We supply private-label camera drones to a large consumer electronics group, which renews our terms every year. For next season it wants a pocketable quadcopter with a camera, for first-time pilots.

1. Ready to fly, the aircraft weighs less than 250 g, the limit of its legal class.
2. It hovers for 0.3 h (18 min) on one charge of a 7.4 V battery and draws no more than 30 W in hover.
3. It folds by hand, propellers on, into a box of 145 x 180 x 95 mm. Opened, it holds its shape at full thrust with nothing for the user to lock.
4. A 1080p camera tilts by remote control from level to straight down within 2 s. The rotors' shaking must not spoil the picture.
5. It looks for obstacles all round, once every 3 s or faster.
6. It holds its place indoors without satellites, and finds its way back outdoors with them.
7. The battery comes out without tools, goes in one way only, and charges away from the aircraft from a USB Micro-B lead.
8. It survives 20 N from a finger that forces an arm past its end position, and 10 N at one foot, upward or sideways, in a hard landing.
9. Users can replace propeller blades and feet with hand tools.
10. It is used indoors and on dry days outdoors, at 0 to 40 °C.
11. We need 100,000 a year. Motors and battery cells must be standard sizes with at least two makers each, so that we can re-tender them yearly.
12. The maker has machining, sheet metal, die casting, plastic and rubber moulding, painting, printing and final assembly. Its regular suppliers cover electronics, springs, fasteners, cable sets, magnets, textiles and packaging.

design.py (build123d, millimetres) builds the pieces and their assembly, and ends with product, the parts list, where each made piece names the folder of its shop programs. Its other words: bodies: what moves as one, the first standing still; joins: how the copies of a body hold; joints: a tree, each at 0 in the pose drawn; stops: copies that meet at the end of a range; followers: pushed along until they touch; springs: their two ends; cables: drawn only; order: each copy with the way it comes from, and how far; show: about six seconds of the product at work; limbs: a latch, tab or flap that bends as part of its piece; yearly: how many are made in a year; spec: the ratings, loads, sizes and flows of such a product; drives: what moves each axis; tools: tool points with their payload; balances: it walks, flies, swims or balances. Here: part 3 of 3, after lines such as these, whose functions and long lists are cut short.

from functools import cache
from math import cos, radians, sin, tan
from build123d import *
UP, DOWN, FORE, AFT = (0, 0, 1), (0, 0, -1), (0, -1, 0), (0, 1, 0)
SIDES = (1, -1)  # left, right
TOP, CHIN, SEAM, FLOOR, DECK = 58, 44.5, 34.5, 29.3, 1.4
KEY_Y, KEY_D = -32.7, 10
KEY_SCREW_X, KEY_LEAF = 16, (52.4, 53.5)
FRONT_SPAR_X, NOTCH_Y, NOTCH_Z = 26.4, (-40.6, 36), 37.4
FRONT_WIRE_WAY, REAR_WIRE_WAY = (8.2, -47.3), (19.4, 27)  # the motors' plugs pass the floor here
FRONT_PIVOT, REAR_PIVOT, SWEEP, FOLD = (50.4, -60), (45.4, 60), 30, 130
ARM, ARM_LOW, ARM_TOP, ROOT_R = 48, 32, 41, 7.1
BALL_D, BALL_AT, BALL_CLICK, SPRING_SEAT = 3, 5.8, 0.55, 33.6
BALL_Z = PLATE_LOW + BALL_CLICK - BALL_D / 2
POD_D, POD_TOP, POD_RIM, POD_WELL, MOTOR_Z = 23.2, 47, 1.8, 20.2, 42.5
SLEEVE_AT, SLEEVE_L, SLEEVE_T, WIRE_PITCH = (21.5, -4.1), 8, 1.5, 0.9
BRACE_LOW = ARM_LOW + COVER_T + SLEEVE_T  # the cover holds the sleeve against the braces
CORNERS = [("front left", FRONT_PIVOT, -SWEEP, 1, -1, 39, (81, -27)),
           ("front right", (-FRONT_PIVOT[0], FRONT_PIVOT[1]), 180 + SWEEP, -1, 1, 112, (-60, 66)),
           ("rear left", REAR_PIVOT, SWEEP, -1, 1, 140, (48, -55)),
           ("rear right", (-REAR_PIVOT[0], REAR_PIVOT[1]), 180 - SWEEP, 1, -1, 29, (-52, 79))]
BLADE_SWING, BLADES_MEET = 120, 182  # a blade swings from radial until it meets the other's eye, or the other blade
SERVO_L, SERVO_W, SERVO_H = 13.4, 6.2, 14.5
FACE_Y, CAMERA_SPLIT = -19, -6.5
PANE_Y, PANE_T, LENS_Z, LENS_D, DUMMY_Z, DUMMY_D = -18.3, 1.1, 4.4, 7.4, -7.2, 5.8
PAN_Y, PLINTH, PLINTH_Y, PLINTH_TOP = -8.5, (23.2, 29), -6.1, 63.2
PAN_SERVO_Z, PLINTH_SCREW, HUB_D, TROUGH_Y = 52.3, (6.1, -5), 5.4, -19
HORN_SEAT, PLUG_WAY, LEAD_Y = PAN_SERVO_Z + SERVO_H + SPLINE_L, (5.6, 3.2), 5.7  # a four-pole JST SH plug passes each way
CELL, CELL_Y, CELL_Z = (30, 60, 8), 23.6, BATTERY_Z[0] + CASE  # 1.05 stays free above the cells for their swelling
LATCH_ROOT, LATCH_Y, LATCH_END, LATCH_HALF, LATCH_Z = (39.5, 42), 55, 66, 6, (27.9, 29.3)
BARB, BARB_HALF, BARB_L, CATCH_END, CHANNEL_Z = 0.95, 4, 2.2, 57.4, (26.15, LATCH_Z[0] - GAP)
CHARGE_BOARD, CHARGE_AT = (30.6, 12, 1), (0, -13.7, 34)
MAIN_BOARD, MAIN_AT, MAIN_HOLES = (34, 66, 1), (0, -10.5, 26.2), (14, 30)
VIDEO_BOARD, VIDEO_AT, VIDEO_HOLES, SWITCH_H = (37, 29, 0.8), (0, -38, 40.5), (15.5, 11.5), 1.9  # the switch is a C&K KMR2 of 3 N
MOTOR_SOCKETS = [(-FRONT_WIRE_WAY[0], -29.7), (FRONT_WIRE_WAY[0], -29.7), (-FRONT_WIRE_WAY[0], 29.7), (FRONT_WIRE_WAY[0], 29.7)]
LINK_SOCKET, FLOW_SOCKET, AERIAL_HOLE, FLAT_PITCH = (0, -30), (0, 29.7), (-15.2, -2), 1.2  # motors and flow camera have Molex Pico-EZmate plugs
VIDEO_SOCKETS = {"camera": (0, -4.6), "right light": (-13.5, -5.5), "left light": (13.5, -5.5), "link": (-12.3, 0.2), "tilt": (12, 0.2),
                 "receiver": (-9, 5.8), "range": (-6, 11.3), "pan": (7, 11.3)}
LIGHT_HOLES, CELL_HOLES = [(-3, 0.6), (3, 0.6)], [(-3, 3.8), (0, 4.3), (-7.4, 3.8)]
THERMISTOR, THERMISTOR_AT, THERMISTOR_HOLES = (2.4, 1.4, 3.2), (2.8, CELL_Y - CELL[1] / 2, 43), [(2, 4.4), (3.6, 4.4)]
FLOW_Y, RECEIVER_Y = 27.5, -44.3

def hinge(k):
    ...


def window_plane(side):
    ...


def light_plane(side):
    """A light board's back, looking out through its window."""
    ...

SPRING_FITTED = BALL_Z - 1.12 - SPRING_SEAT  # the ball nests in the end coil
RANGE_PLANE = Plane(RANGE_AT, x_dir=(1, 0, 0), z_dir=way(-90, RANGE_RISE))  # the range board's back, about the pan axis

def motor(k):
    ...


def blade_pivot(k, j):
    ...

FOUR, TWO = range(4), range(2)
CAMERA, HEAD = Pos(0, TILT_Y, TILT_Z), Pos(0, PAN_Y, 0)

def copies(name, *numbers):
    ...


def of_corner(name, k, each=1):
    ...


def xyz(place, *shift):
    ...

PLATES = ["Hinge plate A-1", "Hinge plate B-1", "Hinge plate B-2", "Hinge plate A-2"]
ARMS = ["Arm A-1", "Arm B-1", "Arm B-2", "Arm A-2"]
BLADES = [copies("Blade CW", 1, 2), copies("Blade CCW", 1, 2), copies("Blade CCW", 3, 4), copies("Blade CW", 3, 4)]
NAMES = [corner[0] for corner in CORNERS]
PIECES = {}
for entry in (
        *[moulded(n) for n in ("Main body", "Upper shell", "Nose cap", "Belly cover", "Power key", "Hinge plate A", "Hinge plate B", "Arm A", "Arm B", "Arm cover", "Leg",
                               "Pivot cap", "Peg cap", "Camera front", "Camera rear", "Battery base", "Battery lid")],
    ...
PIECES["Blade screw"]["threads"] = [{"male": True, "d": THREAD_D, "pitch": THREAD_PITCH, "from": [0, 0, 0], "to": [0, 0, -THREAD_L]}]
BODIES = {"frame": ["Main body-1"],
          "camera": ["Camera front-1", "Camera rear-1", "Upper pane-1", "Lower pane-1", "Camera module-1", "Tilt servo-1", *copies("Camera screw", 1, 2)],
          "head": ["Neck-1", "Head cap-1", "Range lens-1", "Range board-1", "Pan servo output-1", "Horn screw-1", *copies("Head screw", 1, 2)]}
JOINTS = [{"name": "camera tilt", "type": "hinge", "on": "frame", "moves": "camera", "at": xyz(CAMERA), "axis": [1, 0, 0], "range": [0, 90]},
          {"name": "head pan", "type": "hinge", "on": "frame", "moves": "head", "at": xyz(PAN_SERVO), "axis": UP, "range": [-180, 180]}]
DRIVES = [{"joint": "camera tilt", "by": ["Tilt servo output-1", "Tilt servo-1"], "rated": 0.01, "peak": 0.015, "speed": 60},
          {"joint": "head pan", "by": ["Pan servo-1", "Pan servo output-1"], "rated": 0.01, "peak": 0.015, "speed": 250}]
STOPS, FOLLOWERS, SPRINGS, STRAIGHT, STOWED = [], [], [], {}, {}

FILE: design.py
for k, (name, pivot, heading, hand, sense, angle, swings) in enumerate(CORNERS):
    n = k + 1
    BODIES[f"{name} arm"] = [ARMS[k], f"Arm cover-{n}", f"Leg-{n}", f"Wire sleeve-{n}", f"Motor base-{n}", f"Motor stator-{n}", f"Detent spring-{n}", *of_corner("Motor bearing", k, 2),
                             *of_corner("Cover screw", k, 2), *of_corner("Leg screw", k, 2), *of_corner("Motor screw", k, 4)]
    BODIES[f"{name} ball"] = [f"Detent ball-{n}"]
    BODIES[f"{name} bell"] = [f"Motor bell-{n}", f"Motor ring-{n}", *of_corner("Blade screw", k, 2)]
    # For folding, the bell stands across the arm and both blades lie back along it
    stowed = {f"{name} rotor": (heading + 90 - angle + 180) % 360 - 180, f"{name} blade 1": 85 - swings[0], f"{name} blade 2": -85 - swings[1]}
    STOWED.update(stowed)
    JOINTS += [{"name": f"{name} fold", "type": "hinge", "on": "frame", "moves": f"{name} arm", "at": xyz(hinge(k), 0, 0, ARM_LOW), "axis": [0, 0, hand], "range": [0, FOLD],
                "holds_by": [f"Detent ball-{n}", PLATES[k]], "after": stowed},
               {"name": f"{name} detent", "type": "slide", "on": f"{name} arm", "moves": f"{name} ball", "at": xyz(hinge(k), BALL_AT, 0, BALL_Z), "axis": UP, "range": [-BALL_CLICK - 0.1, 0]},
               {"name": f"{name} rotor", "type": "hinge", "on": f"{name} arm", "moves": f"{name} bell", "at": xyz(motor(k)), "axis": UP}]
    for j in TWO:
        BODIES[f"{name} blade {j + 1}"] = [BLADES[k][j]]
        JOINTS.append({"name": f"{name} blade {j + 1}", "type": "hinge", "on": f"{name} bell", "moves": f"{name} blade {j + 1}", "at": xyz(blade_pivot(k, j)), "axis": UP,
                       "range": [-min(BLADE_SWING, BLADES_MEET - swings[1 - j]) - swings[j], min(BLADE_SWING, BLADES_MEET + swings[1 - j]) - swings[j]], "holds_by": "load"})  # flung outward in flight, and free at rest
        STRAIGHT[f"{name} blade {j + 1}"] = -swings[j]
    DRIVES.append({"joint": f"{name} rotor", "by": [f"Motor stator-{n}", f"Motor ring-{n}"], "rated": 0.008, "peak": 0.013, "speed": 72000})
    STOPS += [{"joint": f"{name} fold", "at": at, "between": [ARMS[k], "Main body-1"]} for at in (0, FOLD)]
    FOLLOWERS.append({"joint": f"{name} detent", "between": [f"Detent ball-{n}", PLATES[k]], "toward": 1})
    SPRINGS.append({"copy": f"Detent spring-{n}", "from": [f"{name} arm", xyz(hinge(k), BALL_AT, 0, SPRING_SEAT)], "to": [f"{name} ball", xyz(hinge(k), BALL_AT, 0, SPRING_SEAT + SPRING_FITTED)]})
LIMBS = [{"name": "power key", "of": "Power key-1", "box": [[-KEY_D, -KEY_D, VIDEO_AT[2]], [KEY_SCREW_X - 2.5, KEY_D, TOP + 1]], "at": [KEY_SCREW_X - 2.5, 0, sum(KEY_LEAF) / 2], "axis": FORE, "range": [0, 1.9]},
         {"name": "battery latch", "of": "Battery base-1", "box": [[-LATCH_HALF - 0.5, LATCH_ROOT[1] + 1, CHANNEL_Z[0]], [LATCH_HALF + 0.5, LATCH_END + 1, LATCH_Z[1] + 0.5]],
          "at": [0, LATCH_ROOT[1] + 1, sum(LATCH_Z) / 2], "axis": [1, 0, 0], "range": [0, 5.3]}]


def put(names, side=UP, travel=20):
    return {"put": [names] if isinstance(names, str) else names, "from": list(side), "travel": travel}


def group(name, *steps):
    return {"group": name, "steps": list(steps)}


def first(*names):
    return {"put": list(names)}


ORDER = []
for k, name in enumerate(NAMES):
    n = k + 1
    ORDER.append(group(f"{name} arm", first(ARMS[k]),
                       put([f"Motor base-{n}", f"Motor stator-{n}", *of_corner("Motor bearing", k, 2), f"Motor ring-{n}", f"Motor bell-{n}"]),
                       put(of_corner("Motor screw", k, 4), DOWN), put(f"Wire sleeve-{n}", DOWN), put(f"Arm cover-{n}", DOWN), put(of_corner("Cover screw", k, 2), DOWN),
                       put(f"Leg-{n}", DOWN), put(of_corner("Leg screw", k, 2), DOWN, 40)))
ORDER += [
    group("main board", first("Main board-1"), put("Battery plug-1")),
    group("belly", first("Belly cover-1"), put("Flow camera-1"), put("Foam pad-1")),
    group("range", first("Range board-1"), put("Range lens-1", RANGE_PLANE.z_dir, 10)),
    group("top", first("Upper shell-1"), put("Power key-1", DOWN, 30), put("Key screw-1", DOWN, 30), put("Receiver-1", DOWN, 30),
          put(["Pan servo-1", "Pan servo output-1"]), put("Plinth-1"), put(copies("Plinth screw", 1, 2), DOWN, 30), put("Pan magnet-1", UP, 10),
          put("Neck-1", UP, 10), put("Horn screw-1"), put("@range", RANGE_PLANE.y_dir, 12), put("Head cap-1"), put(copies("Head screw", 1, 2), AFT, 10)),
    group("nose", first("Nose cap-1"), *[put(f"{side} window-1", -window_plane(s).z_dir, 10) for side, s in zip(("Left", "Right"), SIDES)]),
    group("camera", first("Camera front-1"), put(["Upper pane-1", "Lower pane-1"], FORE), put("Camera module-1", AFT),
          group("camera back", first("Camera rear-1"), put(["Tilt servo-1", "Tilt servo output-1"], FORE)), put("@camera back", AFT), put(copies("Camera screw", 1, 2), AFT, 25)),
    group("battery", group("charger", first("Charging board-1"), put("Battery socket-1")), first("Battery base-1"), put("@charger"), put("Cell-1"), put("Cell-2"), put("Thermistor-1"), put("Battery lid-1")),
    first("Main body-1"),
    *[step for k, name in enumerate(NAMES)
      for step in (put(f"@{name} arm", UP, 60), put(f"Detent spring-{k + 1}"), put(f"Detent ball-{k + 1}"), put(PLATES[k]), put(of_corner("Hinge screw", k, 2), DOWN))],
    # Every socket lies open when its lead comes: the motors' and the flow camera's from below, the others from above
    put("@main board", DOWN), put(copies("Main board screw", 1, 2, 3, 4), DOWN), put("Video board-1"), put(copies("Video board screw", 1, 2, 3, 4)),
    put(copies("Damper", 1, 2, 3, 4)), put("Camera bracket-1", UP, 35), put(copies("Light board", 1, 2)), put("@nose"), put(copies("Nose screw", 1, 2), DOWN),
    put("@camera", FORE, 35), *[step for n, cap, s in zip((1, 2), ("Pivot cap-1", "Peg cap-1"), SIDES) for step in (put(cap, (s, 0, 0), 12), put(f"Pivot screw-{n}", (s, 0, 0), 8))],
    put("@top", UP, 30), put([*copies("Shell screw", 1, 2), *copies("Long shell screw", 1, 2)], DOWN, 25),
    put("@belly", DOWN), put(copies("Belly screw", 1, 2, 3, 4), DOWN), put("@battery", AFT, 85),
    *[put([BLADES[k][j] for k in FOUR]) for j in TWO], put(copies("Blade screw", *range(1, 9)))]

JOINS = [["Left window-1", "Nose cap-1", "glue"], ["Right window-1", "Nose cap-1", "glue"], ["Receiver-1", "Upper shell-1", "glue"],
         ["Flow camera-1", "Belly cover-1", "glue"], ["Foam pad-1", "Belly cover-1", "glue"], ["Light board-1", "Main body-1", "glue"], ["Light board-2", "Main body-1", "glue"],
         ["Upper pane-1", "Camera front-1", "glue"], ["Lower pane-1", "Camera front-1", "glue"], ["Camera module-1", "Camera front-1", "glue"],
         ["Range lens-1", "Range board-1", "glue"], ["Range board-1", "Neck-1", "glue"], ["Pan magnet-1", "Plinth-1", "glue"], ["Thermistor-1", "Cell-2", "glue"],
         ["Battery lid-1", "Battery base-1", "weld"], ["Cell-1", "Battery base-1", "glue"], ["Cell-2", "Cell-1", "glue"], ["Battery base-1", "Main body-1", "snap"],
         ["Battery socket-1", "Charging board-1", "solder"], ["Battery plug-1", "Main board-1", "solder"],
         *[[f"Wire sleeve-{k + 1}", ARMS[k], "glue"] for k in FOUR],
         *[[screw, f"Motor {part}-{k + 1}", "glue"] for k in FOUR for name, each, part in (("Blade screw", 2, "bell"), ("Motor screw", 4, "base")) for screw in of_corner(name, k, each)],  # threadlocker
         *[[f"Damper-{n}", other, "snap"] for n in range(1, 5) for other in ("Main body-1", "Camera bracket-1")]]


def loom(d, colours, *legs, across=(1, 0, 0)):
    """Cores side by side, through legs of (body, place, points in that place); each heads from a point's forerunner to its follower."""
    points = [(body, Vector(xyz(place, *p))) for body, place, *run in legs for p in run]
    heads = [(points[min(i + 1, len(points) - 1)][1] - points[max(i - 1, 0)][1]).normalized() for i in range(len(points))]
    sides, digits = [Vector(across)], lambda vector: [round(v, 2) for v in vector]
    for head in heads:
        sides.append((sides[-1] - head * sides[-1].dot(head)).normalized())
    return [{"d": d, "finish": f"{colour} rubber",
             "through": [[body, digits(p + side * d * (n - (len(colours) - 1) / 2)), digits(head)] for (body, p), head, side in zip(points, heads, sides[1:])]}
            for n, colour in enumerate(colours)]


def lead(d, colour, *legs):
    return loom(d, [colour], *legs, across=(1, 2, 3))[0]


def frame(*points):
    return ("frame", Location(), *points)


def main_hole(x, y):
    """A place on the main board's back, from the board's own coordinates."""
    return (-x, y + MAIN_AT[1], MAIN_AT[2])


def video_plug(name):
    """A lead's last stretch, down into its socket on the video board."""
    x, y = VIDEO_SOCKETS[name]
    return [(x, y + VIDEO_AT[1], VIDEO_AT[2] + VIDEO_BOARD[2] + z) for z in (6, 0.2)]

def phase_wire(k, i):
    """It runs down the arm's heel side, so that folding winds it on the bearing tube; the bow round the stub's post pays that out."""
    name, (px, py), _, hand = CORNERS[k][:4]
    s, off, fan, front = (1 if px > 0 else -1), WIRE_PITCH * (i - 1), FLAT_PITCH * (i - 1), py < 0
    side = lambda points: [(x, hand * y, z) for x, y, z in points]
    in_arm = [(ARM - 6.9, off, MOTOR_Z + 3.2), (ARM - 8.2, off, MOTOR_Z - 0.7), (ARM - 10.4, off, 37.7), (34.4, off - 1.1, 35.9), (32.3, off - 3.2, 34.5),
              *[(x, SLEEVE_AT[1] + off, BRACE_LOW - SLEEVE_T / 2) for x in (29.5, 26, 17, 14)], (10, 0.7 * off - 4.3, 34.3 + 0.65 * off), (6, -4.7, 33.9 + off), (0, -4.95, 33.6 + off)]
    over = NOTCH_Z + 1.4
    bow = [(-3.5, -3.5, 33.6), (-6.6, -1.1, 33.8), (-10.5, -0.6, 35.2), (-13.8, -2.6, 37.4), (-16.2, -5.8, 39), (-19.6, -6.5, 38), (-22.3, -4.7, 35.6), (-23.2, -1.4, 33.8), (-22.6, 2, 33.9), (-23.6, 5.2, 35.6),
           (-26.8, 6.4, 37.8), *([] if front else [(-30.6, 5.9, over)])]
    low, socket = MAIN_AT[2] - MAIN_BOARD[2] - 0.8, main_hole(*MOTOR_SOCKETS[k])[1]
    if front:
        x = FRONT_WIRE_WAY[0] + fan
        in_body = [(FRONT_SPAR_X, NOTCH_Y[0], over + off), (22.5, -38.8, 38 + off), (17.5, -37.8, 35.8 + off), (12.4 + off / 2, -38.4 - off / 2, 34 + 0.7 * off), (9 + off, -41.3 - off / 3, 32.7 + off / 4),
                   *[(x, socket - 4.4 - 3.6 * sin(radians(a)), low + 3.6 * (1 + cos(radians(a)))) for a in range(10, 181, 34)], (x, socket - 2.5, low), (x, socket, low)]
    else:
        x, y = REAR_WIRE_WAY
        in_body = [(x, NOTCH_Y[1], over + off), (x, 31.6 - off / 2, 38 + off), (x, 28.2 - 0.8 * off, 34.6 + off / 2), (x, y - off, 30.8), (x - 0.6, y - 0.4 - off, 28.1), (16.6, y - 0.7 - off, 26), (13.2, 26.1 - off, 25.1),
                   (9.7 + 0.7 * fan, 24.8 - 0.7 * fan, 24.6), (FRONT_WIRE_WAY[0] + fan, socket + 2.2, low), (FRONT_WIRE_WAY[0] + fan, socket, low)]
    return lead(0.8, ("red", "yellow", "black")[i], (f"{name} arm", hinge(k), *side(in_arm)), ("frame", hinge(k), *side((x, y, z + off) for x, y, z in bow)), frame(*[(s * x, y, z) for x, y, z in in_body]))


def light_wire(s, i):
    name = "left light" if s > 0 else "right light"
    x, y = LIGHT_HOLES[i]
    plug = [(px + i - 0.5, py, pz) for px, py, pz in video_plug(name)]
    return lead(0.6, ("red", "black")[i], ("frame", Location(light_plane(s)), (x, y, 0.3), (x * 0.9, y + 0.2, -2.6)),
                frame((s * 18.2 + i - 0.5, -59, 50), (s * 16.5 + i - 0.5, -52, 50.4), (s * 14 + i - 0.5, -46.3, 50.4), *plug))


def cell_wire(i, d, colour, z):
    x, y = CELL_HOLES[i]
    y, top = y + CHARGE_AT[1], CHARGE_AT[2] + CHARGE_BOARD[2]
    r = CELL_Y - CELL[1] / 2 + 0.3 - y
    return lead(d, colour, frame(*[(x, y + r * (1 - sin(radians(a))), z - r * (1 - cos(radians(a)))) for a in (0, 20, 40, 60, 80)], (x, y, top - 0.3)))


SIX, SERVO_LEAD = ("red", "black", "yellow", "white", "green", "blue"), ("orange", "red", "brown")
# Supply rails
#   VBAT  7.4 V, 4 A in hover and 11 A at full thrust: two cells, 20 AWG to the charging board with its 15 A fuse and cut-off switches, blade socket and plug, the main board's planes
#   +5V   1 A of the main board's 2 A step-down converter, started by a long press of the power key; by the link lead to the video board, servos and lights
#   +3V3  0.1 A on the main board: processors, radio, sensors and flow camera; 0.6 A of the video board's step-down converter: Wi-Fi module, camera, receiver and range board
# Loads and inputs
#   Motors 1 to 4, 2.7 A each at full thrust and 3.4 A while speeding up: speed controllers U1 to U4 of the main board and their 5 A switches, three 28 AWG wires each to J2 to J5;
#   sensorless, with no brake or encoder; the flight processor reads their common shunt and stops a rotor that is jammed
#   Tilt servo, 0.2 A, with its potentiometer inside: video board J5; pan servo, 0.2 A: J4, with the range board's angle sensor as its feedback; three-core leads
#   Camera: video board J8, ribbon; range board: J3; receiver and compass: J2; lights: Q1, J6 and J7; flow camera: main board J7; the cells' thermistor: charging board R20
#   Stop: the handset's command ends the pulses to all four speed controllers, which open their bridges; a long press of the key drops the 5 V; pulling the battery isolates everything
CABLES = [
    *[phase_wire(k, i) for k in FOUR for i in range(3)],
    *[light_wire(s, i) for s in SIDES for i in TWO],
    cell_wire(0, 1.6, "red", 44), cell_wire(1, 0.8, "white", 39.2), cell_wire(2, 1.6, "black", 39.2),
    lead(1.2, "yellow", frame(*[(-10.5, CELL_Y - CELL[1] / 2 + 0.3 - 3.4 * sin(radians(a)), CELL_Z + CELL[2] + 1.2 - 3.4 * cos(radians(a))) for a in range(0, 181, 45)])),  # joins the cells in series
    *[lead(0.4, "black", frame(*[(x, y + CHARGE_AT[1] + rise[0], rise[1]) for rise in ((0, CHARGE_AT[2] + 0.7), (0.3, 37.5), (1.8, 39.8), (2.2, THERMISTOR_AT[2] - 1.3))])) for x, y in THERMISTOR_HOLES],
    *loom(0.7, SIX, frame(main_hole(*LINK_SOCKET), (0, -40.5, 31), (-1.5, -38.5, 34.6), (-6, -34.4, 35.8), (-12, -32.6, 36), (-17.8, -32.6, 36.6), (-20.3, -32.6, 40.5), (-20.3, -33, 45.5), (-19, -35, 49.8), (-14.8, -37.3, 51.3),
                          *video_plug("link"))),
    # These four leads are long enough to be plugged in with their cover held aside
    *loom(0.5, SIX[:4], frame((2.6, FLOW_Y - 4.3, 22.8), (3.2, 19.5, 22.6), (6, 13, 22.5), (7.4, 6.5, 22.5), (4.6, 1.5, 22.5), (0.8, 2.6, 22.6), (-0.2, 8, 22.9), (0, 13, 23.5), (0, 16.5, 24.1), (0, FLOW_SOCKET[1] + MAIN_AT[1], 24.1))),
    *loom(0.5, SIX, frame((-8.3, RECEIVER_Y - 2, 52.8), (-13, -47.5, 53.3), (-19, -49, 53.3), (-24, -46.5, 51.8), (-25.3, -40.5, 50.5), (-22.5, -35.5, 51.8), (-18, -31.5, 53.6), (-13, -30.5, 53.2), (-9.7, -31.8, 51),
                          *video_plug("receiver")), across=AFT),
    *loom(0.6, SERVO_LEAD, frame((0, PAN_Y - SERVO_W / 2 + 0.2, 53.3), (0, -15, 53), (0.4, TROUGH_Y, 53), (3, -23, 53), (9, -24.4, 53.4), (16, -24.4, 53.6), (21, -26.5, 52.5), (20.3, -31.5, 50), (17.5, -35.3, 49.6), (13, -34.3, 49.8),
                                 (10.3, -30.6, 50.5), (8, -27.7, 50), *video_plug("pan"))),
    *loom(0.4, SIX[:4], ("head", HEAD, xyz(Location(RANGE_PLANE), 0, 0, -0.2), xyz(Location(RANGE_PLANE), 0, 0, -6), (0, 5.8, 77.4), (0, 7.8, 81), (0, 11.3, 81.6), (0, 13, 78.5), (0, 11.3, 75.4), (0, 7.6, 74.5), (0, LEAD_Y, 72.4),
                         (1.7, 5.5, 70.2), (5, 3.2, 69.9)),  # the loop in the head pays out half a turn
          ("frame", HEAD, (5.6, -1.5, 70), (2.6, -5.2, 69.8), (0, -LEAD_Y - 0.2, 67.4), (0, -6, 62), (0, -7, 57.6)),
          frame((-0.4, TROUGH_Y, 55), (-3, -22.6, 54.6), (-9, -23.6, 54.4), (-16, -23.4, 54), (-21, -24, 51.8), (-20.5, -27.5, 49.6), (-16, -28.4, 49.4), (-11.5, -27.2, 50.6), (-7.4, -26.7, 50.3), *video_plug("range"))),
    # The ribbon and the tilt lead loop in the nose, which pays out the 14 mm that tilting takes
    lead(0.3, "orange", ("camera", CAMERA, (0, -10.8, 6.5), (0, -6, 7.4), (0, 4, 8.3), (0, 10.5, 8.6), (0, 12.3, 10)),
         frame((0, -59.5, 42), (0, -62.5, 46), (0, -62.5, 52), (0, -58.5, 55), (0, -54, 52.5), (0, -52.8, 47), (0, -52, 43.8), (0, -49.8, 42.5), (0, VIDEO_SOCKETS["camera"][1] + VIDEO_AT[1], VIDEO_AT[2] + VIDEO_BOARD[2] + 0.8))),
    *loom(0.6, SERVO_LEAD, ("camera", CAMERA, (-6.3, 0, -6), (-8.6, 2.2, -5.4), (-8.6, 5.8, -2.5), (-6.8, 7, 2.5), (-3, 7.6, 6.2), (1, 9.6, 7), (2.4, 12.6, 7.6)),
          frame((2.8, -56.4, 38.6), (3, -58.5, 42.5), (3.2, -61.4, 46.3), (3.4, -61.8, 51.5), (4, -58.8, 54.2), (6.5, -55, 53), (10, -51.5, 51.8), (11.3, -46, 52.4), (11.9, -40.3, 51.4), *video_plug("tilt")), across=(0, -1, 1)),
    lead(0.6, "white", frame(main_hole(*AERIAL_HOLE), (15.4, -12.9, 27.4), (16.2, -14.2, 28.4), (17.6, -16.6, 28.6), (19.3, -22, 27.8), (19.5, -41, 27.5))),  # the radio's quarter-wave aerial, with a free end
    lead(0.8, "grey", frame((-5, -44, 37.2), (-9, -44.5, 36.7), (-16, -45, 37.4), (-20.5, -46, 40.5), (-22.5, -48, 45.5), (-26, -53, 47.5), (-27.3, -59, 50), (-26.5, -66, 52))),  # the Wi-Fi module's aerial, far from the radio's, with a free end
]

SPIN = lambda turns: {f"{corner[0]} rotor": corner[4] * 360 * turns for corner in CORNERS}

product = {
    "name": "Folding camera quadcopter", "yearly": 100000, "pieces": PIECES, "bodies": BODIES, "joins": JOINS, "joints": JOINTS, "drives": DRIVES,
    "limbs": LIMBS, "stops": STOPS, "followers": FOLLOWERS, "springs": SPRINGS, "cables": CABLES, "order": ORDER, "balances": True,
    "tools": [{"on": "Camera module-1", "at": xyz(CAMERA, 0, FACE_Y, LENS_Z), "payload_kg": 0}],
    "show": [{"move": {**SPIN(1), **STRAIGHT}, "seconds": 1},
             {"move": {**SPIN(4), "camera tilt": 90, "head pan": 150}, "seconds": 1.5, "steady": True},
             {"move": {**SPIN(7), "camera tilt": 0, "head pan": -120}, "seconds": 1.5, "steady": True},
             {"move": {**{joint: angle + SPIN(8).get(joint, 0) for joint, angle in STOWED.items()}, "head pan": 0}, "seconds": 1},
             *[{"move": {f"{name} fold": FOLD for name in pair}, "seconds": 1} for pair in (NAMES[2:], NAMES[:2])]],
    "spec": {"grams": 230, "volts": 7.4, "watts": 30, "run_hours": 0.3,
             "loads": [{"joint": f"{name} fold", "newtons": 20} for name in NAMES]},  # a finger that forces an arm against its stop
}
